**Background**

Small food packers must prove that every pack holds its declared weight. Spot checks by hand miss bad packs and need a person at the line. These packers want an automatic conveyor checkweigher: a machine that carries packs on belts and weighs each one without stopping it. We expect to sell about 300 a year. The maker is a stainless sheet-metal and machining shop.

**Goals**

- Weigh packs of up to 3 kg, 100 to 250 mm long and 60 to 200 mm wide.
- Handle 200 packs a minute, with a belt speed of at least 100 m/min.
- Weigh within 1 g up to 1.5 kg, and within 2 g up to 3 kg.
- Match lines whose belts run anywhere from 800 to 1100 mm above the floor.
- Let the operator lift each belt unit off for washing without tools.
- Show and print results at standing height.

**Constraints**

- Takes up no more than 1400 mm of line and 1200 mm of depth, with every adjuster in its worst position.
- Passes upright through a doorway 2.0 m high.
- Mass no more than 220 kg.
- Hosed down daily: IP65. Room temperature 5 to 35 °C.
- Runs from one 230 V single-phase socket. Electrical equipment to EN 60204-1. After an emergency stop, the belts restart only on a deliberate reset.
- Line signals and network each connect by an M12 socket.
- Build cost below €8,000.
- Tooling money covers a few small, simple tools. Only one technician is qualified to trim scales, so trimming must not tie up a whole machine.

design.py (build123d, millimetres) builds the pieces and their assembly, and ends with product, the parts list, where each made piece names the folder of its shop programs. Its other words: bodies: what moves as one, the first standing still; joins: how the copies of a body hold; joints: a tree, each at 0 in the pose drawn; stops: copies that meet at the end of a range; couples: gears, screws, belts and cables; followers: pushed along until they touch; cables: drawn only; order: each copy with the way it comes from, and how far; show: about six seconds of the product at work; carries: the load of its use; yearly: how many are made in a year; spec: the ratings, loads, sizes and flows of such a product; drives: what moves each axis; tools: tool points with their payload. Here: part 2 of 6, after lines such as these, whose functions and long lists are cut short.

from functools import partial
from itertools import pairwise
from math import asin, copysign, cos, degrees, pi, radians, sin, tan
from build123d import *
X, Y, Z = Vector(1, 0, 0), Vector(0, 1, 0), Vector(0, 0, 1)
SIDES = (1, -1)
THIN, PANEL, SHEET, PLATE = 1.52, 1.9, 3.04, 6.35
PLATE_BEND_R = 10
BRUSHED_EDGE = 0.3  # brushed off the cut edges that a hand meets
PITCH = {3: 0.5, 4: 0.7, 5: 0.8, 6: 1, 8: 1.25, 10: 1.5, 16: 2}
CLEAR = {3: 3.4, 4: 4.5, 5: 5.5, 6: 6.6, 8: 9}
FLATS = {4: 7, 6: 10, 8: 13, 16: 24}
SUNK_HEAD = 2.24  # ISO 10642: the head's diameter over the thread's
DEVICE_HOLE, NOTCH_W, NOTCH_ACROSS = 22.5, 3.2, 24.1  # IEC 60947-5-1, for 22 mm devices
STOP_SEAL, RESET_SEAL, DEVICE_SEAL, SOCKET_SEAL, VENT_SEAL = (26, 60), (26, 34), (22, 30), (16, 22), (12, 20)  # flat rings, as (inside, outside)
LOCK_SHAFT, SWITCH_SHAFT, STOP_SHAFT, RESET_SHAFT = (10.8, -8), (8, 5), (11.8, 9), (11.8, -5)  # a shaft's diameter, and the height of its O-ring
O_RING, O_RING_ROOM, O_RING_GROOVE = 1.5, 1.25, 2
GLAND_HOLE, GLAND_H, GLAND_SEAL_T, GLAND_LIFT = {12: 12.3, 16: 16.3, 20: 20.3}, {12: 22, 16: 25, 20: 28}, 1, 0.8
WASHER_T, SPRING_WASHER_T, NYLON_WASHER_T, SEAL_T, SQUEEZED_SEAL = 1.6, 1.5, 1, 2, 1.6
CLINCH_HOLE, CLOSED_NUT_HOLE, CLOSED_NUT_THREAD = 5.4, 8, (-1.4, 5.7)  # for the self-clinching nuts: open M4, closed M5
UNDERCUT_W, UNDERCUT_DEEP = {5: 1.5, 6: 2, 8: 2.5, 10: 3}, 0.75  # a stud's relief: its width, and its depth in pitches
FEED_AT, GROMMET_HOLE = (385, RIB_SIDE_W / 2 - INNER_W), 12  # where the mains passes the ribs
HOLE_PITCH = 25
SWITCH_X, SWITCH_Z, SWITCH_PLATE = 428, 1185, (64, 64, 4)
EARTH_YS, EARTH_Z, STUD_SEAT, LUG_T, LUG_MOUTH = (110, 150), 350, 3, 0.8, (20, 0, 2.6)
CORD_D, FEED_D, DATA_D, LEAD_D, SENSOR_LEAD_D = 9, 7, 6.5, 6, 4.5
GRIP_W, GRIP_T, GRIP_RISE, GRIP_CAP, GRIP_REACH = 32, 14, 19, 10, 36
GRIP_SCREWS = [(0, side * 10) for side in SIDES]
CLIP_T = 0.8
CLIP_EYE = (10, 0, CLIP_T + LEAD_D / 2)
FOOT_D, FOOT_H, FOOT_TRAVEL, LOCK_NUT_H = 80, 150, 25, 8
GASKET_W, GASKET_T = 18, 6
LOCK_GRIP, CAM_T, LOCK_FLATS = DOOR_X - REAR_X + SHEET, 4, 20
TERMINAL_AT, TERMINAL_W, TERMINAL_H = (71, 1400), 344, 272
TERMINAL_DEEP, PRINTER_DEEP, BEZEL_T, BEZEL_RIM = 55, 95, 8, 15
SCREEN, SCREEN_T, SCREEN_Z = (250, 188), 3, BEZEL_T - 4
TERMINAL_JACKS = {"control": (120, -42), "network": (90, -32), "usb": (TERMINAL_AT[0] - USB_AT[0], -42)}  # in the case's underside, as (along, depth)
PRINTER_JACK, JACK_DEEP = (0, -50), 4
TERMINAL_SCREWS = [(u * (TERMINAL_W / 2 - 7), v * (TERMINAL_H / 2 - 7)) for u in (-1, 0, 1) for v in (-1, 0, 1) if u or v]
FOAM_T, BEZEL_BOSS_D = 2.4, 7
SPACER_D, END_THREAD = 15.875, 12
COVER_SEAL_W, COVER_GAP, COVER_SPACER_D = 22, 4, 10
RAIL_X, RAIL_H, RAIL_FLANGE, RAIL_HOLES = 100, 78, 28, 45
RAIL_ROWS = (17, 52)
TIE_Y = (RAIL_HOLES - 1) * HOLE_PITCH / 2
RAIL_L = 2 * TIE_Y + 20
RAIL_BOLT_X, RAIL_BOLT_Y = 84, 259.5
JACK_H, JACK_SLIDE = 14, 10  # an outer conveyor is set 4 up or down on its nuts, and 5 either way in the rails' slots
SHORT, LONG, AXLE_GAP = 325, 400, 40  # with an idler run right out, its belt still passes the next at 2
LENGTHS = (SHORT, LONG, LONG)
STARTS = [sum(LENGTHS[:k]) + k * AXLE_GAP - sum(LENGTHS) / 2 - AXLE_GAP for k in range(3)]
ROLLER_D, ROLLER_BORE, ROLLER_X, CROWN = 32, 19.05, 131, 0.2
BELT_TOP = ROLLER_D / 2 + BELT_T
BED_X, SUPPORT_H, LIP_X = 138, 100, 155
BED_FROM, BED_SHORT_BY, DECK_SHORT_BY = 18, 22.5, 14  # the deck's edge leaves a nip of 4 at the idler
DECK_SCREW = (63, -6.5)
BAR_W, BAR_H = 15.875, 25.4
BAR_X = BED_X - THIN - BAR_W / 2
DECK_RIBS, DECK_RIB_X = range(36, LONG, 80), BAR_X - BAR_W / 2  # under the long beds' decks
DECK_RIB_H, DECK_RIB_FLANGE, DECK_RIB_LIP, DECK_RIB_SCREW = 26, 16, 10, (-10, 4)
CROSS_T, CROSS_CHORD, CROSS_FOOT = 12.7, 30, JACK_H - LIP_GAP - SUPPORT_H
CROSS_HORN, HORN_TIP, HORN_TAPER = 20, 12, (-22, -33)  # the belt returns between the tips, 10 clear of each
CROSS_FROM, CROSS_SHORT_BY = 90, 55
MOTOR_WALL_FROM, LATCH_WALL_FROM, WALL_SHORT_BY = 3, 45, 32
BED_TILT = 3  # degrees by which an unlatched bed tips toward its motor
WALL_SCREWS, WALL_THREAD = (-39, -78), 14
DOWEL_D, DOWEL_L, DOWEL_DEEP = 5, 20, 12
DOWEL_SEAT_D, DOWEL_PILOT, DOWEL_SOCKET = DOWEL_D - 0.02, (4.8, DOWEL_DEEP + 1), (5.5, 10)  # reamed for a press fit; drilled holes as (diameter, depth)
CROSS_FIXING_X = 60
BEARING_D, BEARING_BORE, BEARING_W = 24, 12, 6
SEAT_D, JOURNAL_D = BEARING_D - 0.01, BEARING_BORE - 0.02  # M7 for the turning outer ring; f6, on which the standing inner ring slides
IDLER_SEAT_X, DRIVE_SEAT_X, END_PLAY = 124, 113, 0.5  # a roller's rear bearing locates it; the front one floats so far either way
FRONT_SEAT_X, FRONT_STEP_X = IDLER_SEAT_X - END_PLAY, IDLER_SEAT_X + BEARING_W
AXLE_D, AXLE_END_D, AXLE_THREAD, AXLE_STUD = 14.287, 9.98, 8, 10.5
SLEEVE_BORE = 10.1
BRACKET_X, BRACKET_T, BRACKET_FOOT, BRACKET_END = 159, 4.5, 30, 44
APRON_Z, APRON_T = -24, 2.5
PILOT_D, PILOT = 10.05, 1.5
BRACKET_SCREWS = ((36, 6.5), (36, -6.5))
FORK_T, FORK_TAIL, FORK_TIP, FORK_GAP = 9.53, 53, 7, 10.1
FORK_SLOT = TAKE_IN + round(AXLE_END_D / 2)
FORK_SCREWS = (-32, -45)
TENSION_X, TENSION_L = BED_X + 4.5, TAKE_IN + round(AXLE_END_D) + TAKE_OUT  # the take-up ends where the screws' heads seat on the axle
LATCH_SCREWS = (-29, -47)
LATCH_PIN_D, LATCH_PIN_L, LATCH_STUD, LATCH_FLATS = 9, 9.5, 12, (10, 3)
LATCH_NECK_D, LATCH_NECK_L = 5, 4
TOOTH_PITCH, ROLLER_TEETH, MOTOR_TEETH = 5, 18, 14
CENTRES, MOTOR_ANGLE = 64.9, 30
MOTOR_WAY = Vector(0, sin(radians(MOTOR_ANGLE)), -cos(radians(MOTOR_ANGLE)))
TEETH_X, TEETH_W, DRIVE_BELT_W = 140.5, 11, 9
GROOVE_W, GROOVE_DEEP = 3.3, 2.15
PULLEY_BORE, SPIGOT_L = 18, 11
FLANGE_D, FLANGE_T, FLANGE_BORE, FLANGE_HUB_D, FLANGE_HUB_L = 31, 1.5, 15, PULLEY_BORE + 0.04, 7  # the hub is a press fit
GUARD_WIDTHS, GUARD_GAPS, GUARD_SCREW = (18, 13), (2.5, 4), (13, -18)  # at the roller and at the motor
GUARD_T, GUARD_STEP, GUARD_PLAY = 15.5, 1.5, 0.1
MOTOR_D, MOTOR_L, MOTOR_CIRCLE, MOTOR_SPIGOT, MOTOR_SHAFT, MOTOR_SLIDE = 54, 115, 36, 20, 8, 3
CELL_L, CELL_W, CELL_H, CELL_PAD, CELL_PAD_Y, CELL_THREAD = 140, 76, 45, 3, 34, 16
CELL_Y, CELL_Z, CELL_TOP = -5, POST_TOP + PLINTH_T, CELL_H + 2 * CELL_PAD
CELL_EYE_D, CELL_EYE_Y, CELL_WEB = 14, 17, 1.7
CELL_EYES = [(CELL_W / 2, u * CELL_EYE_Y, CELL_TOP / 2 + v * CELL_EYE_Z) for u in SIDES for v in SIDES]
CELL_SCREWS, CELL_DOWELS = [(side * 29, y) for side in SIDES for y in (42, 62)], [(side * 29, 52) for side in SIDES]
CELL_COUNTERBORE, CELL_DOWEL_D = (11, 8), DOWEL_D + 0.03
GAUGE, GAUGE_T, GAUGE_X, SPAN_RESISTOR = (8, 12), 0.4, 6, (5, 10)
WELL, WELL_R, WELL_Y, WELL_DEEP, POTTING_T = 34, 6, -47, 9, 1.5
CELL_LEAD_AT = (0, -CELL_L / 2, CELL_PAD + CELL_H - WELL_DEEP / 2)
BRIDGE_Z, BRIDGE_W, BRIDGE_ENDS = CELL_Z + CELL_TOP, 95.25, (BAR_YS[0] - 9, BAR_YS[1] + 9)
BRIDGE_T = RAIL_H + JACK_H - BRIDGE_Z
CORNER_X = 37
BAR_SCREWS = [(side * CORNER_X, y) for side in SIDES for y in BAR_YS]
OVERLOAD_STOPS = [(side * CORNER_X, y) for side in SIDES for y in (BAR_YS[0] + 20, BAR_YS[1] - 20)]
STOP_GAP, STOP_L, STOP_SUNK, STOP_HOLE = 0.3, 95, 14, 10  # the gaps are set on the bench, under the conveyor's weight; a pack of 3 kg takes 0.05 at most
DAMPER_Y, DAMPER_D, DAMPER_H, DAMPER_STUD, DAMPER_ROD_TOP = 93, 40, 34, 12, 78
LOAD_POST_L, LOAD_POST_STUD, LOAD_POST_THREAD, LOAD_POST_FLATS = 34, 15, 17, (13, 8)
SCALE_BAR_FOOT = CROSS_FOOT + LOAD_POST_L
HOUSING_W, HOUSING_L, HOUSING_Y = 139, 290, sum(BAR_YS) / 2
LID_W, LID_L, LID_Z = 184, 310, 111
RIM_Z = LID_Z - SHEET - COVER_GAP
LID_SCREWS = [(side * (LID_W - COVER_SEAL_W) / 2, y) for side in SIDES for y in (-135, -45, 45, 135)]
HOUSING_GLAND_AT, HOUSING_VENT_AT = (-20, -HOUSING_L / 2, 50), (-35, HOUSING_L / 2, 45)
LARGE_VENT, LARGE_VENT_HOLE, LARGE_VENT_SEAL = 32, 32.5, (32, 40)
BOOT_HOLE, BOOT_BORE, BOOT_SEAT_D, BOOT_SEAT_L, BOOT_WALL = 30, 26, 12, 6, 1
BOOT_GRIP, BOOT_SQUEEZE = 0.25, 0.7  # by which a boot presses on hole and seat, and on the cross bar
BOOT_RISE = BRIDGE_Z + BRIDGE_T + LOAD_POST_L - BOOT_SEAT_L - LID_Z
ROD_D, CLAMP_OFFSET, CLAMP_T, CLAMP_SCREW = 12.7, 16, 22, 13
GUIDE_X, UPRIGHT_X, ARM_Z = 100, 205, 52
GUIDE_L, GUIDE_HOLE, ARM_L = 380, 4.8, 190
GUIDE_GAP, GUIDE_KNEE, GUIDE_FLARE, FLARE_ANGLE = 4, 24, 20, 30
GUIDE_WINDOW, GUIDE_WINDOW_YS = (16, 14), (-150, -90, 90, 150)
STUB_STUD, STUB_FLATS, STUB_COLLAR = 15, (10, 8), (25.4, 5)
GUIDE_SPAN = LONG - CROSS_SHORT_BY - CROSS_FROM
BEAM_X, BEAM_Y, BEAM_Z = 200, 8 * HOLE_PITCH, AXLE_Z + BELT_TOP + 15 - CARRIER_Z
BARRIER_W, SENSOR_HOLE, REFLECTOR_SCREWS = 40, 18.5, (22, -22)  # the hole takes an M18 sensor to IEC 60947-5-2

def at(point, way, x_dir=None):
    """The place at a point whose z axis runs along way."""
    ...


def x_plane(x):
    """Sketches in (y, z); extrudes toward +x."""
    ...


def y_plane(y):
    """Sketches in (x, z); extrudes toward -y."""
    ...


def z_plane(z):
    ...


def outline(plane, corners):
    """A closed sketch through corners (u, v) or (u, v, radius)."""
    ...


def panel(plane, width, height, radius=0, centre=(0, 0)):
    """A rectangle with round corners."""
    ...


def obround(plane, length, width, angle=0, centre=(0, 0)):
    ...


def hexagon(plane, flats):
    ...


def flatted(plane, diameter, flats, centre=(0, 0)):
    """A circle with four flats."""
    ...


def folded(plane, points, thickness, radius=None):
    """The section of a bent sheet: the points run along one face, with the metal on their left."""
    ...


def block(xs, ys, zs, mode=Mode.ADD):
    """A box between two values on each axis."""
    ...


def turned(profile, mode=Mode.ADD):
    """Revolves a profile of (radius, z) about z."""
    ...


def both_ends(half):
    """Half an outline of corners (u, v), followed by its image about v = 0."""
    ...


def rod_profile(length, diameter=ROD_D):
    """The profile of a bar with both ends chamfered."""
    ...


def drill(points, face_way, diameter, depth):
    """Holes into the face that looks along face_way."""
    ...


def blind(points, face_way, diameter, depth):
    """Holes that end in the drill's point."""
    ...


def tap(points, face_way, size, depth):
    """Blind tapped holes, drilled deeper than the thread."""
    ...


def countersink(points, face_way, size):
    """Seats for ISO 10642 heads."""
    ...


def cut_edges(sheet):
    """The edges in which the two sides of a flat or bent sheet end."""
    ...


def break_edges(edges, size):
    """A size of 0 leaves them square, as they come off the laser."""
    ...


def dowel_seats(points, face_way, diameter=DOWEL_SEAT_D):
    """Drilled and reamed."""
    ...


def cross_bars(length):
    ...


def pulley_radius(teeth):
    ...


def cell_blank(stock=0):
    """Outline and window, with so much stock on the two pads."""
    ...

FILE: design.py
def make_load_cell():
    """Single-point cell for 30 kg and 1.4 mV/V; four wide webs guide the live end, at +y, straight down.
    The scale has 1200 N/mm up to its cross bars, and the bed 5400 or more under a pack.
    Their lowest mode is 53 Hz empty and 46 with 3 kg, and the motor turns at 25 at most"""
    back = CELL_PAD + CELL_H
    fixed_screws = [(x, -y, back) for x, y in CELL_SCREWS]
    with BuildPart() as cell:
        add(cell_blank())
        drill(CELL_EYES, X, CELL_EYE_D, CELL_W)
        drill(fixed_screws, Z, CLEAR[6], back)
        drill(fixed_screws, Z, *CELL_COUNTERBORE)
        tap([(x, y, CELL_TOP) for x, y in CELL_SCREWS], Z, 6, CELL_THREAD)
        dowel_seats([(x, -y, 0) for x, y in CELL_DOWELS], -Z, CELL_DOWEL_D)
        dowel_seats([(x, y, CELL_TOP) for x, y in CELL_DOWELS], Z, CELL_DOWEL_D)
        extrude(panel(z_plane(back), WELL, WELL, WELL_R, (0, WELL_Y)), -WELL_DEEP, mode=Mode.SUBTRACT)  # the well for terminal and resistors
        drill([CELL_LEAD_AT], -Y, SENSOR_LEAD_D, CELL_L / 2 + WELL_Y)
    return cell.part


# On the cell's back, stretched and compressed gauges in turn; the rest lies in its well
GAUGE_SEATS = [Pos(u * GAUGE_X, v * CELL_EYE_Y) * Rot(0, 0, 180 * (u < 0)) for u in SIDES for v in SIDES]
TERMINAL_SEAT = Pos(0, WELL_Y + 4, -WELL_DEEP)
RESISTOR_SEATS = [TERMINAL_SEAT * Pos(side * 12.5, 0) for side in (-1, 1)]


def make_cell_potting():
    """Soft silicone over gauges, wires, resistors, terminal and the lead's end, so that no joint lies open to water"""
    start, end = WELL_Y - WELL / 2, CELL_EYE_Y + GAUGE[1] / 2 + 3
    with BuildPart() as potting:
        extrude(panel(Plane.XY, WELL, end - start, WELL_R, (0, (start + end) / 2)), POTTING_T)
        extrude(panel(Plane.XY, WELL, WELL, WELL_R, (0, WELL_Y)), -WELL_DEEP)
        for piece, places in ((foil(GAUGE), GAUGE_SEATS), (foil(SPAN_RESISTOR), RESISTOR_SEATS), (make_bridge_terminal(), [TERMINAL_SEAT])):
            with Locations(*places):
                add(piece, mode=Mode.SUBTRACT)
    return potting.part


def make_load_bridge():
    """Joins the four load posts to the cell's live end"""
    with BuildPart() as bridge:
        block((-BRIDGE_W / 2, BRIDGE_W / 2), BRIDGE_ENDS, (0, BRIDGE_T))
        drill([(0, DAMPER_Y), *((x, CELL_Y + y) for x, y in CELL_SCREWS)], -Z, CLEAR[6], BRIDGE_T)
        drill(OVERLOAD_STOPS, -Z, STOP_HOLE, BRIDGE_T)
        drill(BAR_SCREWS, -Z, 6, BRIDGE_T)
        dowel_seats([(x, CELL_Y + y, 0) for x, y in CELL_DOWELS], -Z)
    return bridge.part


def stud_end(size, length):
    """The profile of a threaded end below z = 0, with its chamfer and relief."""
    r, deep, wide = size / 2, UNDERCUT_DEEP * PITCH[size], UNDERCUT_W[size]
    return [(0, -length), (r - deep, -length), (r, deep - length), (r, -wide), (r - deep, -wide), (r - deep, 0)]


def spanner_flats(flats, height, top):
    for side in SIDES:
        block((side * flats / 2, side * flats), (-flats, flats), (top - height, top), Mode.SUBTRACT)


def make_load_post():
    """Carries the weighing conveyor through the housing's lid; a boot is clamped between its shoulder and the cross bar"""
    r, seat, shoulder = SPACER_D / 2, BOOT_SEAT_D / 2, LOAD_POST_L - BOOT_SEAT_L
    with BuildPart() as post:
        turned([*stud_end(6, LOAD_POST_STUD), (r, 0), (r, shoulder), (seat, shoulder), (seat, LOAD_POST_L - 0.5), (seat - 0.5, LOAD_POST_L), (0, LOAD_POST_L)])
        spanner_flats(*LOAD_POST_FLATS, LOAD_POST_FLATS[1])
        tap([(0, 0, LOAD_POST_L)], Z, 6, LOAD_POST_THREAD)
    return post.part


def make_rear_housing_wall():
    """Half of the wall round cell, dashpot and stops; it is welded to the carrier's deck all round"""
    x, y = HOUSING_W / 2, HOUSING_L / 2
    with BuildPart() as wall:
        extrude(folded(Plane.XY, [(0, -y), (x, -y), (x, y), (0, y)], THIN), RIM_Z - SHEET)
    return wall.part


def make_front_housing_wall():
    """The other half, which takes the vent and the gland for the cell's lead"""
    with BuildPart() as wall:
        mirror(make_rear_housing_wall(), Plane.YZ)
        drill([HOUSING_GLAND_AT], -Y, GLAND_HOLE[12], THIN)
        drill([HOUSING_VENT_AT], Y, LARGE_VENT_HOLE, THIN)
    return wall.part


def lid_shape(thickness, screw_hole):
    """What rim, gasket and lid share, from z = 0 down."""
    extrude(panel(Plane.XY, LID_W, LID_L, 5), -thickness)
    drill(LID_SCREWS, Z, screw_hole, thickness)


def housing_frame(thickness, screw_hole):
    with BuildPart() as frame:
        lid_shape(thickness, screw_hole)
        extrude(panel(Plane.XY, HOUSING_W - 2 * THIN, HOUSING_L - 2 * THIN, 3), -thickness, mode=Mode.SUBTRACT)
    return frame.part


def make_housing_rim():
    """Welded on the housing's walls; it reaches out over the rails, so that the scale goes in from above"""
    return housing_frame(SHEET, CLOSED_NUT_HOLE)


def make_lid_gasket():
    """Closed-cell foam, squeezed by a third between lid and rim"""
    return housing_frame(GASKET_T, COVER_SPACER_D)


def make_housing_lid():
    """Its screws clamp it on spacers, and have play, so that it centres itself on the boots"""
    with BuildPart() as lid:
        lid_shape(SHEET, CLEAR[5] + 1)
        drill([(x, y - HOUSING_Y) for x, y in BAR_SCREWS], Z, BOOT_HOLE, SHEET)
    return lid.part


def make_post_boot():
    """A diaphragm of 40 Shore A, snapped into the lid, whose top is z = 0. Nothing rubs; the four add 2 N/mm to the cell, and are calibrated with it"""
    hole, seat, tip, top = BOOT_HOLE / 2, BOOT_SEAT_D / 2, -SHEET - 2.5, BOOT_RISE + BOOT_SEAT_L + BOOT_SQUEEZE
    bore, lip, flange, neck = BOOT_BORE / 2, hole + 0.8, hole + 3.5, seat + 2
    skirt, crown = bore + BOOT_WALL, BOOT_RISE + BOOT_WALL
    grommet = [(bore, tip), (hole - 0.5, tip), (lip, -SHEET - 0.5), (lip, -SHEET), (hole + BOOT_GRIP, -SHEET), (hole + BOOT_GRIP, 0), (flange, 0), (flange, 2.5, 1.5)]
    hat = [(skirt, 2.5, 1), (skirt, crown, 2), (neck, crown, 0.5), (neck, top), (seat - BOOT_GRIP, top), (seat - BOOT_GRIP, BOOT_RISE), (bore, BOOT_RISE, 1)]
    with BuildPart() as boot:
        turned(grommet + hat)
    return boot.part


FIXED_BARS = [STARTS[k] + y for k in (0, 2) for y in cross_bars(LENGTHS[k])]


def make_rail(edge_break=BRUSHED_EDGE):
    """The rear rail; turned end for end, it is the front one."""
    toe = RAIL_X - RAIL_FLANGE
    with BuildPart() as rail:
        extrude(folded(Plane.XZ, [(toe, 0), (RAIL_X, 0), (RAIL_X, RAIL_H), (toe, RAIL_H)], SHEET), RAIL_L / 2, both=True)
        drill([(RAIL_X, k * HOLE_PITCH - TIE_Y, z) for k in range(RAIL_HOLES) for z in RAIL_ROWS], X, CLEAR[6], SHEET)
        drill([(RAIL_BOLT_X, side * RAIL_BOLT_Y, 0) for side in SIDES], -Z, CLEAR[6], SHEET)
        with BuildSketch(z_plane(RAIL_H)):
            with Locations(*((RAIL_BOLT_X, side * y) for y in FIXED_BARS for side in SIDES)):
                SlotCenterToCenter(JACK_SLIDE, CLEAR[6], rotation=90)
        extrude(amount=-SHEET, mode=Mode.SUBTRACT)
        break_edges(cut_edges(rail), edge_break)
    return rail.part


def make_tie_rod():
    length = 2 * (RAIL_X - SHEET)
    with BuildPart() as rod:
        turned([(0, 0), *rod_profile(length)])
        tap([(0, 0, 0)], -Z, 6, END_THREAD)
        tap([(0, 0, length)], Z, 6, END_THREAD)
    return rod.part


def ring(bore, outside, height):
    with BuildPart() as part:
        turned([(bore / 2, 0), (outside / 2, 0), (outside / 2, height), (bore / 2, height)])
    return part.part


# ---------------------------------------------------------------- conveyors


def cross_bar_blank(stock=0):
    """The outline, with so much stock all round."""
    end, foot, top = BED_X - SHEET + stock, CROSS_FOOT - stock, stock - BAR_H / 2
    tip, horn, chord = (size + 2 * stock for size in (HORN_TIP, CROSS_HORN, CROSS_CHORD))
    half = [(end, foot), (end, top), (end - tip, top), (end - tip, HORN_TAPER[0], 8), (end - horn, HORN_TAPER[1], 4), (end - horn, foot + chord, 10)]
    with BuildPart() as blank:
        extrude(outline(Plane.XZ, [*half, *((-x, *rest) for x, *rest in reversed(half))]), CROSS_T / 2, both=True)
    return blank.part


def scale_bar_blank(stock=0):
    """The outline whose chord is raised over the scale's housing, with so much stock all round."""
    end, foot, under, top = BED_X - SHEET + stock, CROSS_FOOT - stock, SCALE_BAR_FOOT - stock, stock - BAR_H / 2
    tip, leg, chord = (size + 2 * stock for size in (HORN_TIP, CROSS_HORN, CROSS_CHORD))
    half = [(end - leg, under, 10), (end - leg, foot), (end, foot), (end, top), (end - tip, top), (end - tip, under + chord, 8)]
    with BuildPart() as blank:
        extrude(outline(Plane.XZ, [*half, *((-x, *rest) for x, *rest in reversed(half))]), CROSS_T / 2, both=True)
    return blank.part


def cross_fixing(foot):
    """The holes for the milling fixture, as (x, z)"""
    return [(side * CROSS_FIXING_X, foot + CROSS_CHORD / 2) for side in SIDES]


def cross_bar(blank, foot, bolt_x):
    """Joins a support's walls; the bed stands on its two horns, and its chord is bolted down at that foot."""
    end = BED_X - SHEET
    with BuildPart() as bar:
        add(blank)
        drill([(x, CROSS_T / 2, z) for x, z in cross_fixing(foot)], Y, CLEAR[6], CROSS_T)
        drill([(side * bolt_x, 0, foot) for side in SIDES], -Z, CLEAR[6], CROSS_CHORD)
        dowel_seats([(side * BAR_X, 0, -BAR_H / 2) for side in SIDES], Z)
        for side in SIDES:
            tap([(side * end, 0, z) for z in WALL_SCREWS], X * side, 6, WALL_THREAD)
    return bar.part


def make_cross_bar():
    return cross_bar(cross_bar_blank(), CROSS_FOOT, RAIL_BOLT_X)


def make_scale_cross_bar():
    """Stands on two load posts"""
    return cross_bar(scale_bar_blank(), SCALE_BAR_FOOT, CORNER_X)


def support_wall(start, length, edge_break):
    """A wall at +x, with its foot folded outward."""
    inner, top = BED_X - SHEET, -ROLLER_D / 2 - 1
    relief = [(0, top), (CROSS_FROM, top), (0, top - CROSS_FROM * tan(radians(BED_TILT)))]  # lets the bed tip
    with BuildPart() as wall:
        extrude(folded(y_plane(start), [(inner, top), (inner, -SUPPORT_H), (LIP_X, -SUPPORT_H)], SHEET), start + WALL_SHORT_BY - length)
        extrude(outline(x_plane(inner), relief), SHEET, mode=Mode.SUBTRACT)
        break_edges(cut_edges(wall), edge_break)
        drill([(BED_X, y, z) for y in cross_bars(length) for z in WALL_SCREWS], X, CLEAR[6], SHEET)
        drill([(BED_X, length / 2, z) for z in LATCH_SCREWS], X, CLEAR[4], SHEET)
    return wall.part


MOTOR_FACE = Plane(MOTOR_WAY * CENTRES + X * (BED_X - SHEET), MOTOR_WAY, X)
MOTOR_SCREWS = [(MOTOR_CIRCLE / 2 * cos(radians(a)), MOTOR_CIRCLE / 2 * sin(radians(a))) for a in (60, 180, 300)]


def motor_wall(length, edge_break):
    """The rear wall; its slots let the motor slide to tighten the toothed belt."""
    with BuildPart() as wall:
        add(support_wall(MOTOR_WALL_FROM, length, edge_break))
        for place, width in (((0, 0), MOTOR_SPIGOT + 0.5), *((screw, CLEAR[4]) for screw in MOTOR_SCREWS)):
            extrude(obround(MOTOR_FACE, width + MOTOR_SLIDE, width, 0, place), SHEET, mode=Mode.SUBTRACT)
    return wall.part


def latch_wall(length, edge_break):
    with BuildPart() as wall:
        mirror(support_wall(LATCH_WALL_FROM, length, edge_break), Plane.YZ)
    return wall.part


def make_short_motor_wall(edge_break=BRUSHED_EDGE):
    return motor_wall(SHORT, edge_break)


def make_long_motor_wall(edge_break=BRUSHED_EDGE):
    return motor_wall(LONG, edge_break)


def make_short_latch_wall(edge_break=BRUSHED_EDGE):
    return latch_wall(SHORT, edge_break)


def make_long_latch_wall(edge_break=BRUSHED_EDGE):
    return latch_wall(LONG, edge_break)


def bed_holes(length):
    """The screws that pass through a bed's side, as (y, z, size)."""
    return [*((y, z, 4) for y, z in (*BRACKET_SCREWS, DECK_SCREW)), (length / 2, 0, 5), *((length + y, 0, 5) for y in FORK_SCREWS)]


RIB_SCREWS = [(y + DECK_RIB_SCREW[0], DECK_RIB_SCREW[1]) for y in DECK_RIBS]


def side_bar_holes(length):
    """Those of the bed's side, and in a long bar those for the ribs."""
    return bed_holes(length) + [(y, z, 4) for y, z in RIB_SCREWS if length == LONG]


def bed_deck(length, edge_break):
    """The sheet on which the belt slides, folded down over the side bars; its rolled-in texture is left off"""
    r = ROLLER_D / 2
    with BuildPart() as deck:
        extrude(folded(y_plane(BED_FROM), [(BED_X, -r), (BED_X, r), (-BED_X, r), (-BED_X, -r)], THIN), BED_FROM + DECK_SHORT_BY - length)
        break_edges(cut_edges(deck), edge_break)
        for y, z, size in bed_holes(length):
            drill([(BED_X, y, z)], X, CLEAR[size], 2 * BED_X)
    return deck.part


def make_deck_rib():
    """Spot-welded under a long deck, and screwed to both side bars by its tabs, so that a pack doesn't ring on the sheet.
    Both long beds have ribs, since either may go back on the scale after cleaning"""
    top, bend = ROLLER_D / 2 - THIN, 2 * THIN + 0.5
    foot, inner = top - DECK_RIB_H, DECK_RIB_X - THIN
    with BuildPart() as rib:
        extrude(folded(Plane.YZ, [(DECK_RIB_FLANGE, top), (0, top), (0, foot + THIN), (-DECK_RIB_LIP, foot + THIN)], THIN), DECK_RIB_X - bend, both=True)
        extrude(folded(z_plane(foot + bend), [(-inner, -DECK_RIB_FLANGE), (-inner, 0), (inner, 0), (inner, -DECK_RIB_FLANGE)], THIN), DECK_RIB_H - 2 * bend)
        drill([(DECK_RIB_X, *DECK_RIB_SCREW)], X, CLEAR[4] + 0.5, 2 * DECK_RIB_X)  # with play for the bends
    return rib.part


def side_bar(length):
    """Serves either side of a bed; two holes underneath take the support's dowels"""
    with BuildPart() as bar:
        block((-BAR_W / 2, BAR_W / 2), (BED_FROM, length - BED_SHORT_BY), (-BAR_H / 2, BAR_H / 2))
        for y, z, size in side_bar_holes(length):
            drill([(BAR_W / 2, y, z)], X, size, BAR_W)
        blind([(0, y, -BAR_H / 2) for y in cross_bars(length)], -Z, *DOWEL_SOCKET)
    return bar.part


def make_short_bed_deck(edge_break=BRUSHED_EDGE):
    return bed_deck(SHORT, edge_break)


def make_long_bed_deck(edge_break=BRUSHED_EDGE):
    return bed_deck(LONG, edge_break)


def make_short_side_bar():
    return side_bar(SHORT)


def make_long_side_bar():
    return side_bar(LONG)


def roller(rear_seat):
    """A crowned tube along z, with a seat for a 6901 bearing in each end; the marks of its balancing are left out"""
    r, seat, edge = ROLLER_D / 2, SEAT_D / 2, ROLLER_X - 0.5
    with BuildPart() as tube:
        turned(both_ends([(r, ROLLER_X / 2), (r - CROWN, edge), (r - CROWN - 0.5, ROLLER_X), (seat + 0.3, ROLLER_X), (seat, edge), (ROLLER_BORE / 2, edge)]))
        drill([(0, 0, -ROLLER_X)], -Z, SEAT_D, ROLLER_X - FRONT_SEAT_X)
        drill([(0, 0, ROLLER_X)], Z, SEAT_D, ROLLER_X - rear_seat)
    return tube.part


def make_drive_roller():
    return roller(DRIVE_SEAT_X)


def make_idler_roller():
    return roller(IDLER_SEAT_X)


def axle_end(end, step, shoulder):
    """The profile from an axle's end, over the bearing's journal, to the bar."""
    r, journal = AXLE_END_D / 2, JOURNAL_D / 2
    return [(r - 0.4, end), (r, end - 0.4), (r, step), (journal - 0.2, step), (journal, step - 0.5), (journal, shoulder), (AXLE_D / 2, shoulder)]


def axle(rear, front, rear_seat, tip):
    """The rear sleeve holds its bearing against the shoulder; the front one stops at the journal's step, and leaves its bearing free."""
    rear_half = [*tip(rear), *axle_end(rear, rear_seat + BEARING_W - 0.2, rear_seat)]
    front_half = [*tip(front), *axle_end(front, FRONT_STEP_X, FRONT_SEAT_X - END_PLAY)]
    turned([*rear_half, *((r, -z) for r, z in reversed(front_half))])


def make_drive_axle():
    """Stands still between axle plate and bracket"""
    front, rear = BED_X + PILOT, BRACKET_X - BRACKET_T + PILOT
    with BuildPart() as part:
        axle(rear, front, DRIVE_SEAT_X, lambda end: [(0, end)])
        tap([(0, 0, -front)], -Z, 5, END_THREAD)
        tap([(0, 0, rear)], Z, 5, END_THREAD)
    return part.part


def make_idler_axle():
    """Slides in the forks; each end has a tension screw through it, and a stud to clamp it."""
    shoulder = BED_X + FORK_T - 0.3
    with BuildPart() as part:
        axle(shoulder, shoulder, IDLER_SEAT_X, lambda end: [(r, end - z) for r, z in stud_end(AXLE_THREAD, AXLE_STUD)])
        drill([(AXLE_END_D / 2, 0, side * TENSION_X) for side in SIDES], X, 4, AXLE_END_D)
    return part.part


def make_axle_sleeve():
    """Stands between a bearing and its fork or axle plate"""
    return ring(SLEEVE_BORE, AXLE_D, BED_X - FRONT_STEP_X)


def make_pulley_sleeve():
    """Reaches through the roller pulley, from the axle bracket to the bearing"""
    return ring(SLEEVE_BORE, AXLE_D, BRACKET_X - BRACKET_T - DRIVE_SEAT_X - BEARING_W)


def cut_grooves(teeth, z, width):
    """Round-bottomed 5M grooves, from z upward."""
    with BuildSketch(z_plane(z)) as grooves:
        with PolarLocations(pulley_radius(teeth), teeth):
            SlotOverall(2 * GROOVE_DEEP, GROOVE_W)
    extrude(grooves.sketch, width, mode=Mode.SUBTRACT)


def make_roller_pulley():
    """Its spigot is pressed into the drive roller, whose end is z = 0."""
    spigot, r, start = SEAT_D / 2 + 0.03, pulley_radius(ROLLER_TEETH), TEETH_X - ROLLER_X
    bore, flange, end = PULLEY_BORE / 2, FLANGE_D / 2, start + TEETH_W
    with BuildPart() as pulley:
        turned([(bore, -SPIGOT_L), (spigot - 0.4, -SPIGOT_L), (spigot, 1 - SPIGOT_L), (spigot, 0), (flange, 0), (flange, start), (r, start), (r, end), (bore, end)])
        cut_grooves(ROLLER_TEETH, start, TEETH_W)
    return pulley.part


def make_pulley_flange():
    """Pressed into the roller pulley once its grooves are cut, so that the toothed belt is guided on both sides."""
    bore, hub, rim = FLANGE_BORE / 2, FLANGE_HUB_D / 2, FLANGE_D / 2
    with BuildPart() as flange:
        turned([(bore, -FLANGE_HUB_L), (hub - 0.4, -FLANGE_HUB_L), (hub, 1 - FLANGE_HUB_L), (hub, 0), (rim, 0), (rim, FLANGE_T), (bore, FLANGE_T)])
    return flange.part


def make_motor_pulley():
    """As wide as the way between the roller pulley's flanges; its chamfer leads the belt on."""
    bore, r = MOTOR_SHAFT / 2, pulley_radius(MOTOR_TEETH)
    with BuildPart() as pulley:
        turned([(bore, 0), (r, 0), (r, TEETH_W - 1), (r - 1, TEETH_W), (bore, TEETH_W)])
        cut_grooves(MOTOR_TEETH, 0, TEETH_W)
        drill([(r, 0, TEETH_W / 2)], X, 3, r)  # M3 set screw onto the shaft's flat
    return pulley.part


def axle_holes(outer, thickness, foot):
    """The axle's pilot and screw, and the two screws into the side bar."""
    drill([(outer, 0, 0)], X, CLEAR[5], thickness)
    drill([(outer - thickness, 0, 0)], -X, PILOT_D, PILOT)
    drill([(outer, y, z) for y, z in BRACKET_SCREWS], X, CLEAR[4], foot)
    countersink([(outer, y, z) for y, z in BRACKET_SCREWS], X, 4)


def make_axle_bracket():
    """Reaches round the toothed belt to the drive axle, and covers the pulley's nip; x = 0 lies on the bed."""
    outer, top = BRACKET_X - BED_X, BAR_H / 2
    corners = [(-top, top, 12), (-top, -8, 12), (0, APRON_Z, 6), (24, APRON_Z, 4), (BRACKET_FOOT, -top, 7), (BRACKET_END, -top, 2), (BRACKET_END, top, 2)]
    with BuildPart() as bracket:
        extrude(outline(Plane.YZ, corners), outer)
        block((0, outer - BRACKET_T), (-top, BRACKET_FOOT), (APRON_Z, top), Mode.SUBTRACT)  # room for the pulley
        block((0, outer - APRON_T), (-top, BRACKET_END), (APRON_Z, -top), Mode.SUBTRACT)  # room to swing the belt off
        axle_holes(outer, BRACKET_T, outer)
        drill([(outer, *GUARD_SCREW)], X, CLEAR[3], APRON_T)
        countersink([(outer, *GUARD_SCREW)], X, 3)
    return bracket.part


GUARD_FACE = Plane(X * (BRACKET_X - APRON_T), MOTOR_WAY, X)
GUARD_THREAD, KEY_HOLE = GUARD_FACE.to_local_coords(Vector(BRACKET_X - APRON_T, *GUARD_SCREW)), (CENTRES - MOTOR_CIRCLE / 2, 0, GUARD_STEP)


def make_nip_guard():
    """Fills the toothed belt's loop, so that no finger gets between belt and pulley; x runs from the roller to the motor."""
    wide, narrow = (width / 2 for width in GUARD_WIDTHS)
    thickness, across = GUARD_T + GUARD_STEP, (-CENTRES, CENTRES)
    with BuildPart() as guard:
        extrude(outline(z_plane(-GUARD_T), [(0, wide), (0, -wide), (CENTRES, -narrow), (CENTRES, narrow)]), thickness)
        drill([(0, 0, GUARD_STEP)], Z, FLANGE_D + 2 * GUARD_GAPS[0], thickness)
        drill([(CENTRES, 0, GUARD_STEP)], Z, 2 * (pulley_radius(MOTOR_TEETH) + GUARD_GAPS[1]), thickness)
        with Locations(Rot(0, 0, -MOTOR_ANGLE)):  # its top and a step lie against the apron's edges, and keep it from turning
            block((0, BAR_H / 2 + GUARD_PLAY), across, (-GUARD_T, GUARD_STEP), Mode.SUBTRACT)
            block((0, GUARD_PLAY - APRON_Z), across, (0, GUARD_STEP), Mode.SUBTRACT)
        drill([KEY_HOLE], Z, CLEAR[4], thickness)  # lets a key through to the motor's upper screw
        drill([GUARD_THREAD], Z, 3, GUARD_T)
    return guard.part


def make_axle_plate():
    """Holds the drive axle's front end; x = 0 lies on the bed."""
    top = BAR_H / 2
    with BuildPart() as plate:
        extrude(outline(Plane.YZ, [(-top, top, 12), (-top, -top, 12), (BRACKET_END, -top, 2), (BRACKET_END, top, 2)]), BRACKET_T)
        axle_holes(BRACKET_T, BRACKET_T, BRACKET_T)
    return plate.part


def fork_blank(stock=0):
    """The outline, with so much stock in the slot."""
    top, slot = BAR_H / 2, FORK_GAP / 2 - stock
    half = [(-FORK_TAIL, top, 3), (FORK_TIP, top, FORK_TIP), (FORK_TIP, slot), (stock - FORK_SLOT, slot, 3)]
    with BuildPart() as blank:
        extrude(outline(Plane.YZ, both_ends(half)), FORK_T)
    return blank.part


def make_take_up_fork():
    """Guides one end of the idler's axle, which is y = 0; x = 0 lies on the bed."""
    with BuildPart() as fork:
        add(fork_blank())
        drill([(FORK_T, y, 0) for y in FORK_SCREWS], X, CLEAR[5], FORK_T)
        countersink([(FORK_T, y, 0) for y in FORK_SCREWS], X, 5)
    return fork.part


def make_latch_pin():
    """The latch's claw hooks in behind its head, and pulls it down; its collar clamps the deck to the side bar."""
    r, neck, collar = LATCH_PIN_D / 2, LATCH_NECK_D / 2, LATCH_FLATS[1]
    head = collar + LATCH_NECK_L
    with BuildPart() as pin:
        turned([*stud_end(5, LATCH_STUD), (ROD_D / 2, 0), (ROD_D / 2, collar), (neck, collar), (neck, head), (r, head), (r, LATCH_PIN_L - 1), (r - 1, LATCH_PIN_L),
                (0, LATCH_PIN_L)])
        spanner_flats(*LATCH_FLATS, collar)
    return pin.part


# ---------------------------------------------------------------- guides and light barrier


def make_guide(edge_break=BRUSHED_EDGE):
    """Its face toward the packs is x = 0, the arms' height z = 0. To lead packs in, its clamps are set so that it toes in; it is drawn straight"""
    foot = BELT_TOP + GUIDE_GAP - ARM_Z
    flare = Vector(0, GUIDE_FLARE).rotate(Axis.Z, -FLARE_ANGLE)
    screws = [(0, side * GUIDE_SPAN / 2, 0) for side in SIDES]
    with BuildPart() as guide:
        # The sheet is thick enough to sink the screws' heads
        extrude(folded(Plane.XZ, [(flare.X, GUIDE_KNEE + flare.Y), (0, GUIDE_KNEE), (0, foot)], SHEET), GUIDE_L / 2, both=True)
        for y in GUIDE_WINDOW_YS:
            extrude(panel(Plane.YZ, *GUIDE_WINDOW, 2, (y, foot + 11)), SHEET, mode=Mode.SUBTRACT)
        break_edges(cut_edges(guide), edge_break)
        drill(screws, -X, GUIDE_HOLE, SHEET)
        countersink(screws, -X, 4)
    return guide.part

def make_guide_stub():
    """Screws into a cross bar in place of a wall screw; its wide collar keeps bending off the stud"""
    length, (collar_d, collar_h) = UPRIGHT_X + CLAMP_T - BED_X, STUB_COLLAR
    with BuildPart() as stub:
        turned([*stud_end(6, STUB_STUD), *rod_profile(collar_h, collar_d)])
        turned([(0, 0), *rod_profile(length)])
        spanner_flats(*STUB_FLATS, length)
    return stub.part


def make_guide_upright():
    with BuildPart() as upright:
        turned([(0, 0), *rod_profile(ARM_Z - WALL_SCREWS[0] + CLAMP_T + 4)])
    return upright.part


def make_guide_arm():
    with BuildPart() as arm:
        turned([(0, 0), *rod_profile(ARM_L)])
        tap([(0, 0, 0)], -Z, 4, END_THREAD)
    return arm.part


def make_barrier_bracket():
    """Rises from a rail; it takes the M18 sensor or the reflector"""
    with BuildPart() as bracket:
        extrude(folded(Plane.XZ, [(BEAM_X, BEAM_Z + 32), (BEAM_X, RAIL_H), (RAIL_X, RAIL_H), (RAIL_X, 7)], PLATE, PLATE_BEND_R), BARRIER_W / 2, both=True)
        fillet(bracket.edges().filter_by(Axis.X).group_by(Axis.Z)[-1], 6)
        drill([(RAIL_X, 0, z) for z in RAIL_ROWS], -X, CLEAR[6], PLATE)
        drill([(BEAM_X, 0, BEAM_Z)], -X, SENSOR_HOLE, PLATE)
        drill([(BEAM_X, 0, BEAM_Z + z) for z in REFLECTOR_SCREWS], -X, 4, PLATE)
    return bracket.part


# ---------------------------------------------------------------- standard parts


def shank(size, length, top=0):
    turned([(0, -length), (0.39 * size, -length), (size / 2, 0.11 * size - length), (size / 2, top), (0, top)])


def hex_body(flats, height, z=0):
    """A hexagon with chamfered corners."""
    r, edge = flats / 2, 0.06 * flats
    extrude(hexagon(z_plane(z), flats), height)
    turned([(r, z), (1.2 * r, z), (1.2 * r, z + edge)], Mode.SUBTRACT)
    turned([(r, z + height), (1.2 * r, z + height), (1.2 * r, z + height - edge)], Mode.SUBTRACT)


def cap_screw(size, length):
    head, key = {3: (5.5, 2.5), 4: (7, 3), 5: (8.5, 4), 6: (10, 5), 8: (13, 6)}[size]
    with BuildPart() as screw:
        shank(size, length)
        turned([(0, 0), (head / 2, 0), (head / 2, 0.9 * size), (0.45 * head, size), (0, size)])
        extrude(hexagon(z_plane(size), key), -0.55 * size, mode=Mode.SUBTRACT)
    return screw.part


def button_screw(size, length):
    head, key = {4: (7.6, 2.5), 5: (9.5, 3), 6: (10.5, 4)}[size]
    height = 0.55 * size
    with BuildPart() as screw:
        shank(size, length)
        turned([(0, 0), (head / 2, 0), (head / 2, height, 0.85 * height), (0, height)])
        extrude(hexagon(z_plane(height), key), -0.6 * height, mode=Mode.SUBTRACT)
    return screw.part


def countersunk_screw(size, length):
    with BuildPart() as screw:
        shank(size, length)
        turned([(0, 0), (SUNK_HEAD * size / 2, 0), (0, -SUNK_HEAD * size / 2)])
        extrude(hexagon(Plane.XY, (size + 1) / 2), -0.44 * size, mode=Mode.SUBTRACT)
    return screw.part


def set_screw(size, length):
    with BuildPart() as screw:
        shank(size, length)
        extrude(hexagon(Plane.XY, size / 2), -size / 2, mode=Mode.SUBTRACT)
    return screw.part


def hex_bolt(size, length):
    with BuildPart() as bolt:
        hex_body(FLATS[size], {4: 2.8, 6: 4}[size])
        shank(size, length)
    return bolt.part


def nut(size, height, flats=None):
    with BuildPart() as part:
        hex_body(flats or FLATS[size], height)
        drill([(0, 0, height)], Z, size, height)
    return part.part


def make_locking_nut():
    """M8, with a nylon insert."""
    with BuildPart() as part:
        add(nut(8, 6.8))
        turned([(4, 6.8), (6.1, 6.8), (5.2, 9.2), (4, 9.2)])
    return part.part


def make_stop_stud():
    with BuildPart() as stud:
        shank(8, STOP_L)
    return stud.part


def dome_nut(size):
    dome, shoulder, top = 0.475 * FLATS[size], 0.8 * size, 2 * size
    with BuildPart() as part:
        hex_body(FLATS[size], shoulder)
        turned([(0, shoulder), (dome, shoulder), (dome, top, dome - 0.25), (0, top)])
        drill([(0, 0, 0)], -Z, size, 1.2 * size)
    return part.part


def make_clinch_nut():
    with BuildPart() as part:
        turned([(2, -0.9), (CLINCH_HOLE / 2, -0.9), (CLINCH_HOLE / 2, 0), (3.95, 0), (3.95, 2), (2, 2)])
    return part.part


def make_closed_nut():
    """Clinched into a ledge from inside; no water passes along its thread"""
    foot, _ = CLOSED_NUT_THREAD
    with BuildPart() as part:
        turned([(0, foot), (CLOSED_NUT_HOLE / 2, foot), (CLOSED_NUT_HOLE / 2, 0), (4.75, 0), (4.75, 3.1), (3.2, 3.1), (3.2, 9.8, 1), (0, 9.8)])
        drill([(0, 0, foot)], -Z, 5, 9.5)
    return part.part


def make_dowel():
    with BuildPart() as pin:
        turned([(0, 0), *rod_profile(DOWEL_L, DOWEL_D)])
    return pin.part


def make_earth_stud():
    with BuildPart() as stud:
        turned([(0, 0), (7, 0), (7, STUD_SEAT), (3, STUD_SEAT), (3, 16), (0, 16)])
    return stud.part


def make_ring_lug():
    """Its wire leaves toward +x."""
    with BuildPart() as lug:
        extrude(outline(Plane.XY, [(-6, -6, 5), (4, -6, 5), (11, -2), (11, 2), (4, 6, 5), (-6, 6, 5)]), LUG_T)
        with Locations(at(LUG_MOUTH, X)):
            Cylinder(2.8, 10, align=(Align.CENTER, Align.CENTER, Align.MAX))
        drill([(0, 0, LUG_T)], Z, 6.4, LUG_T)
    return lug.part


def grip_half(diameter, height):
    """Saddle and cap together squeeze a cable of that diameter by 0.5."""
    with BuildPart() as half:
        extrude(panel(Plane.XY, GRIP_T, GRIP_W, 3), height)
        drill([(GRIP_T / 2, 0, 0)], X, diameter - 0.5, GRIP_T)
        drill(GRIP_SCREWS, -Z, CLEAR[4], height)
    return half.part


def make_cable_clip():
    """Its screw stands at the origin; the lead runs along y."""
    with BuildPart() as clip:
        block((-5, CLIP_EYE[0]), (-5, 5), (0, 2 * CLIP_T))
        with Locations(at(CLIP_EYE, Y)):
            Cylinder(LEAD_D / 2 + CLIP_T, 10)
            Cylinder(LEAD_D / 2, 10, mode=Mode.SUBTRACT)
        drill([(0, 0, 0)], -Z, CLEAR[4], 2 * CLIP_T)
    return clip.part


def make_rib_grommet():
    """Pushed in from above, until its tapered lip snaps out under the rib"""
    bore, groove, tip = FEED_D / 2, GROMMET_HOLE / 2, -SHEET - 4
    with BuildPart() as grommet:
        turned([(bore, tip), (groove - 0.5, tip), (groove + 0.8, -SHEET - 1), (groove + 0.8, -SHEET), (groove, -SHEET), (groove, 0), (groove + 3, 0), (groove + 3, 3, 2), (bore, 3)])
    return grommet.part


def gland(size):
    flats, top = size + 3, GLAND_H[size]
    neck, cap = 0.4 * flats, 0.555 * flats
    with BuildPart() as part:
        extrude(hexagon(Plane.XY, flats), 3.5)
        turned([(0, -8), (size / 2, -8), (size / 2, 0), (neck, 0.5), (neck, 5.5), (cap, 5.5), (cap, top - 6), (neck, top), (0, top)])
        drill([(0, 0, top)], Z, size - 6, top + 8)
    return part.part


def gland_seal(size):
    """Squeezed 20% under a gland's hexagon"""
    return ring(size, size + 6, GLAND_SEAL_T)


# ---------------------------------------------------------------- bought units


def make_foot():
    r = FOOT_D / 2
    with BuildPart() as foot:
        turned([(0, 0), (r, 0), (r, 7, 3), (24, 15, 30), (11, 17), (11, 22), (8, 24), (8, FOOT_H - 1), (7, FOOT_H), (0, FOOT_H)])
        spanner_flats(13, 12, 39)
    return foot.part


def neck_seal(inside, outside):
    """Covers the whole back of a device's flange, and is squeezed 20%"""
    with BuildPart(mode=Mode.PRIVATE) as seal:
        revolve(panel(Plane.XZ, (outside - inside) / 2, SEAL_T, centre=((outside + inside) / 4, SQUEEZED_SEAL - SEAL_T / 2)), Axis.Z)
    return seal.part


def shaft_seal(diameter, height):
    """An O-ring that keeps water from creeping along a shaft"""
    with BuildPart() as seal:
        with Locations((0, 0, height)):
            Torus(diameter / 2 + O_RING_ROOM - O_RING / 2, O_RING / 2)
    return seal.part


def shaft_groove(diameter, height):
    drill([(0, 0, height + O_RING_GROOVE / 2)], Z, diameter + 2 * O_RING_ROOM, O_RING_GROOVE)


def neck_key():
    """Lies in the notch of the wall's cut-out, and keeps a device from turning"""
    half = NOTCH_W / 2 - 0.1
    block((-half, half), (10, NOTCH_ACROSS - DEVICE_HOLE / 2 - 0.2), (0.2 - SHEET, SQUEEZED_SEAL))


def make_lock_housing():
    with BuildPart() as housing:
        turned([(0, 0), (15, 0), (15, 6, 3), (0, 6)])
        extrude(flatted(Plane.XY, 22, LOCK_FLATS), -18)
        drill([(0, 0, 6)], Z, 17, 10)
        drill([(0, 0, 0)], Z, 11, 18)
        add(neck_seal(*DEVICE_SEAL), mode=Mode.SUBTRACT)
        shaft_groove(*LOCK_SHAFT)
    return housing.part


def make_lock_insert():
    """Turned by a square key of 8."""
    r = LOCK_SHAFT[0] / 2
    with BuildPart() as insert:
        turned([(0, -LOCK_GRIP), (7, -LOCK_GRIP), (7, -18), (r, -18), (r, -4), (8.3, -4), (8.3, -1), (0, -1)])
        extrude(panel(z_plane(-1), 8, 8, 1), 6)
        extrude(panel(z_plane(-LOCK_GRIP), 7, 7), 0.2 - CAM_T)
        drill([(0, 0, -LOCK_GRIP - CAM_T)], -Z, 5, 12)
    return insert.part


def make_lock_cam():
    with BuildPart() as cam:
        extrude(outline(Plane.XY, [(-10, -9.5, 9), (35, -9.5, 5), (35, 9.5, 5), (-10, 9.5, 9)]), -CAM_T)
        extrude(panel(Plane.XY, 7, 7), -CAM_T, mode=Mode.SUBTRACT)
        for side in SIDES:  # lead-ins that draw the door onto its gasket
            extrude(outline(x_plane(14), [(side * 4, 0), (side * 9.5, 0), (side * 9.5, -2.2)]), 22, mode=Mode.SUBTRACT)
    return cam.part


def make_switch_plate():
    with BuildPart() as plate:
        extrude(panel(z_plane(10), *SWITCH_PLATE), SQUEEZED_SEAL - 10)
        turned([(0, -13), (11, -13), (11, SQUEEZED_SEAL), (0, SQUEEZED_SEAL)])
        neck_key()
        drill([(0, 0, 10)], Z, 8.2, 23)
        shaft_groove(*SWITCH_SHAFT)
    return plate.part


def make_switch_seal():
    """Covers the plate's whole back, and is squeezed 20%"""
    with BuildPart() as seal:
        extrude(panel(z_plane(SQUEEZED_SEAL), *SWITCH_PLATE), -SEAL_T)
        drill([(0, 0, SQUEEZED_SEAL)], Z, STOP_SEAL[0], SEAL_T)
    return seal.part


def make_switch_knob():
    r = SWITCH_SHAFT[0] / 2
    with BuildPart() as knob:
        turned([(0, -16), (6, -16), (6, -13), (r, -13), (r, 10), (30, 10), (28, 26, 1), (25, 26), (24, 16), (0, 16)])
        extrude(outline(Plane.XZ, [(-27, 15), (27, 15), (27, 32, 5), (-27, 32, 5)]), 6, both=True)
        drill([(16, 6, 25)], Y, 7, 12)  # for padlocks, in the grip and round the rim
        for angle in (-45, 90, 225):
            way = X.rotate(Axis.Z, angle)
            drill([way * 30 + Z * 20.5], way, 7, 8)
    return knob.part


def contact_block(width, height, depth, contacts=SIDES):
    """Screws onto a device's neck behind the wall; each contact has two terminals at its back."""
    with BuildPart() as body:
        extrude(panel(Plane.XY, width, height, 3), -depth)
        drill([(0, 0, 0)], Z, 22, 20)
        drill([(u * width / 4, v * height / 3, -depth) for u in contacts for v in SIDES], -Z, 5, 2)
    return body.part


SWITCH_BODY, STOP_BODY = (48, 54, 56), (32, 42, 44)


def make_stop_collar():
    """The emergency stop, on the operator's side"""
    with BuildPart() as collar:
        turned([(6, -13), (11, -13), (11, SQUEEZED_SEAL), (30, SQUEEZED_SEAL), (30, 4), (15, 5), (14, 16), (6, 16)])
        neck_key()
        shaft_groove(*STOP_SHAFT)
    return collar.part


def make_stop_button():
    r = STOP_SHAFT[0] / 2
    with BuildPart() as button:
        turned([(0, -15), (8, -15), (8, -13), (r, -13), (r, 21), (20, 21), (20, 32, 6), (0, 35)])
    return button.part


def make_reset_collar():
    """The reset button, under the emergency stop"""
    r = RESET_SEAL[1] / 2
    with BuildPart() as collar:
        turned([(6, -13), (11, -13), (11, SQUEEZED_SEAL), (r, SQUEEZED_SEAL), (r, 12, 3), (11.2, 12), (11.2, 4), (6, 4)])
        neck_key()
        shaft_groove(*RESET_SHAFT)
    return collar.part


def make_reset_button():
    r = RESET_SHAFT[0] / 2
    with BuildPart() as button:
        turned([(0, -15), (8, -15), (8, -13), (r, -13), (r, 8), (11, 8), (11, 11.5, 1), (0, 11.5)])
    return button.part


def make_m12_socket():
    """To IEC 61076-2-101"""
    with BuildPart() as socket:
        hex_body(19, 5)
        turned([(0, -10), (8, -10), (8, 0), (7.5, 4), (7.5, 14), (6, 14), (6, 5), (4, 5), (4, 13), (0, 13)])
        drill([Vector(2.5, 0, 13).rotate(Axis.Z, angle) for angle in (45, 135, 225, 315)], Z, 1.1, 8)
        block((3, 4), (-0.8, 0.8), (5, 13), Mode.SUBTRACT)  # for the plug's key; the network's D coding is drawn like the signals' A
        add(neck_seal(*SOCKET_SEAL), mode=Mode.SUBTRACT)
    return socket.part


def make_socket_cap():
    with BuildPart() as cap:
        turned([(0, 13.5), (4.2, 13.5), (4.2, 7), (6, 7), (6, 14), (8, 14), (8, 20, 1.5), (0, 20)])
        drill([Vector(8.5, 0, 20).rotate(Axis.Z, angle) for angle in range(0, 360, 45)], Z, 2.5, 6)
    return cap.part


def make_usb_socket():
    """For a memory stick that takes the weighing log"""
    with BuildPart() as socket:
        turned([(0, -22), (8, -22), (8, -13), (11, -13), (11, 0), (15, 0), (15, 4), (12, 4), (12, 10), (0, 10)])
        extrude(panel(z_plane(10), 12.5, 5.1), -9, mode=Mode.SUBTRACT)  # USB type A
        block((-5.5, 5.5), (0.2, 2), (1, 9.5))
        add(neck_seal(*DEVICE_SEAL), mode=Mode.SUBTRACT)
    return socket.part


def make_usb_cap():
    with BuildPart() as cap:
        turned([(0, 11), (12, 11), (12, 4), (15, 4), (15, 14, 2), (0, 14)])
        drill([Vector(16, 0, 14).rotate(Axis.Z, angle) for angle in range(0, 360, 30)], Z, 4, 10)
    return cap.part


def make_vent_plug():
    """Lets a sealed housing breathe when it is hosed down; the carrier's kind also lets condensate out"""
    with BuildPart() as plug:
        hex_body(17, 4)
        turned([(0, -10), (6, -10), (6, 0), (8, 4), (8, 8, 2), (0, 8)])
        for angle in range(0, 360, 60):
            way = X.rotate(Axis.Z, angle)
            drill([way * 8 + Z * 5.2], way, 1.5, 2)
        drill([(0, 0, -10)], -Z, 6, 12)
        add(neck_seal(*VENT_SEAL), mode=Mode.SUBTRACT)
    return plug.part


def make_housing_vent():
    """Its large membrane keeps a change of temperature from pressing on the scale's boots"""
    r, cap = LARGE_VENT / 2, LARGE_VENT_SEAL[1] / 2
    with BuildPart() as plug:
        hex_body(41, 6)
        turned([(0, -10), (r, -10), (r, 0), (cap, 6), (cap, 15, 3), (0, 15)])
        for angle in range(0, 360, 60):
            way = X.rotate(Axis.Z, angle)
            drill([way * cap + Z * 9], way, 4, 3)
        drill([(0, 0, -10)], -Z, LARGE_VENT - 6, 18)
        add(neck_seal(*LARGE_VENT_SEAL), mode=Mode.SUBTRACT)
    return plug.part


def bezel_gasket(width, height, screws):
    """Closed-cell foam under the bezel's whole back; 130 N a screw squeeze it by a third"""
    with BuildPart() as gasket:
        extrude(panel(Plane.XY, width, height, 8), -FOAM_T)
        extrude(panel(Plane.XY, width - 2 * BEZEL_RIM, height - 2 * BEZEL_RIM, 4), -FOAM_T, mode=Mode.SUBTRACT)
        drill(screws, Z, BEZEL_BOSS_D, FOAM_T)
    return gasket.part


def panel_unit(width, height, depth, screws, jacks):
    """A bezel that stands on the wall with the bosses of its screws, and its case behind"""
    extrude(panel(Plane.XY, width, height, 8), BEZEL_T)
    extrude(panel(Plane.XY, width - 2 * BEZEL_RIM, height - 2 * BEZEL_RIM, 4), -depth)
    with Locations(*screws):
        Cylinder(BEZEL_BOSS_D / 2, SQUEEZED_SEAL, align=(Align.CENTER, Align.CENTER, Align.MAX))
    drill([(u, v, -SQUEEZED_SEAL) for u, v in screws], -Z, 4, SQUEEZED_SEAL + 6.5)
    for jack in jacks:
        extrude(panel(y_plane(BEZEL_RIM - height / 2), 16, 12, 1, jack), -JACK_DEEP, mode=Mode.SUBTRACT)


def screen_bed(margin, mode=Mode.ADD):
    """The glass, with that margin under it and round its edge."""
    extrude(panel(z_plane(SCREEN_Z - margin), *(side + 2 * margin for side in SCREEN), 2 + margin), SCREEN_T + margin, mode=mode)


def make_terminal():
    with BuildPart() as terminal:
        panel_unit(TERMINAL_W, TERMINAL_H, TERMINAL_DEEP, TERMINAL_SCREWS, TERMINAL_JACKS.values())
        chamfer(terminal.edges().group_by(Axis.Z)[-1], 2)
        with BuildSketch(z_plane(-TERMINAL_DEEP)):  # cooling ribs
            with GridLocations(12, 0, 21, 1):
                Rectangle(7, SCREEN[1])
        extrude(amount=5, mode=Mode.SUBTRACT)
        extrude(panel(z_plane(BEZEL_T), TERMINAL_W - 44, TERMINAL_H - 44, 6), -1, mode=Mode.SUBTRACT)
        screen_bed(SQUEEZED_SEAL, Mode.SUBTRACT)
    return terminal.part


def make_screen():
    with BuildPart() as screen:
        screen_bed(0)
    return screen.part


def make_screen_seal():
    """A soft bed for the glass"""
    with BuildPart() as seal:
        screen_bed(SEAL_T)
        screen_bed(0, Mode.SUBTRACT)
        extrude(panel(z_plane(SCREEN_Z), *(side - 10 for side in SCREEN), 2), -SEAL_T, mode=Mode.SUBTRACT)
    return seal.part
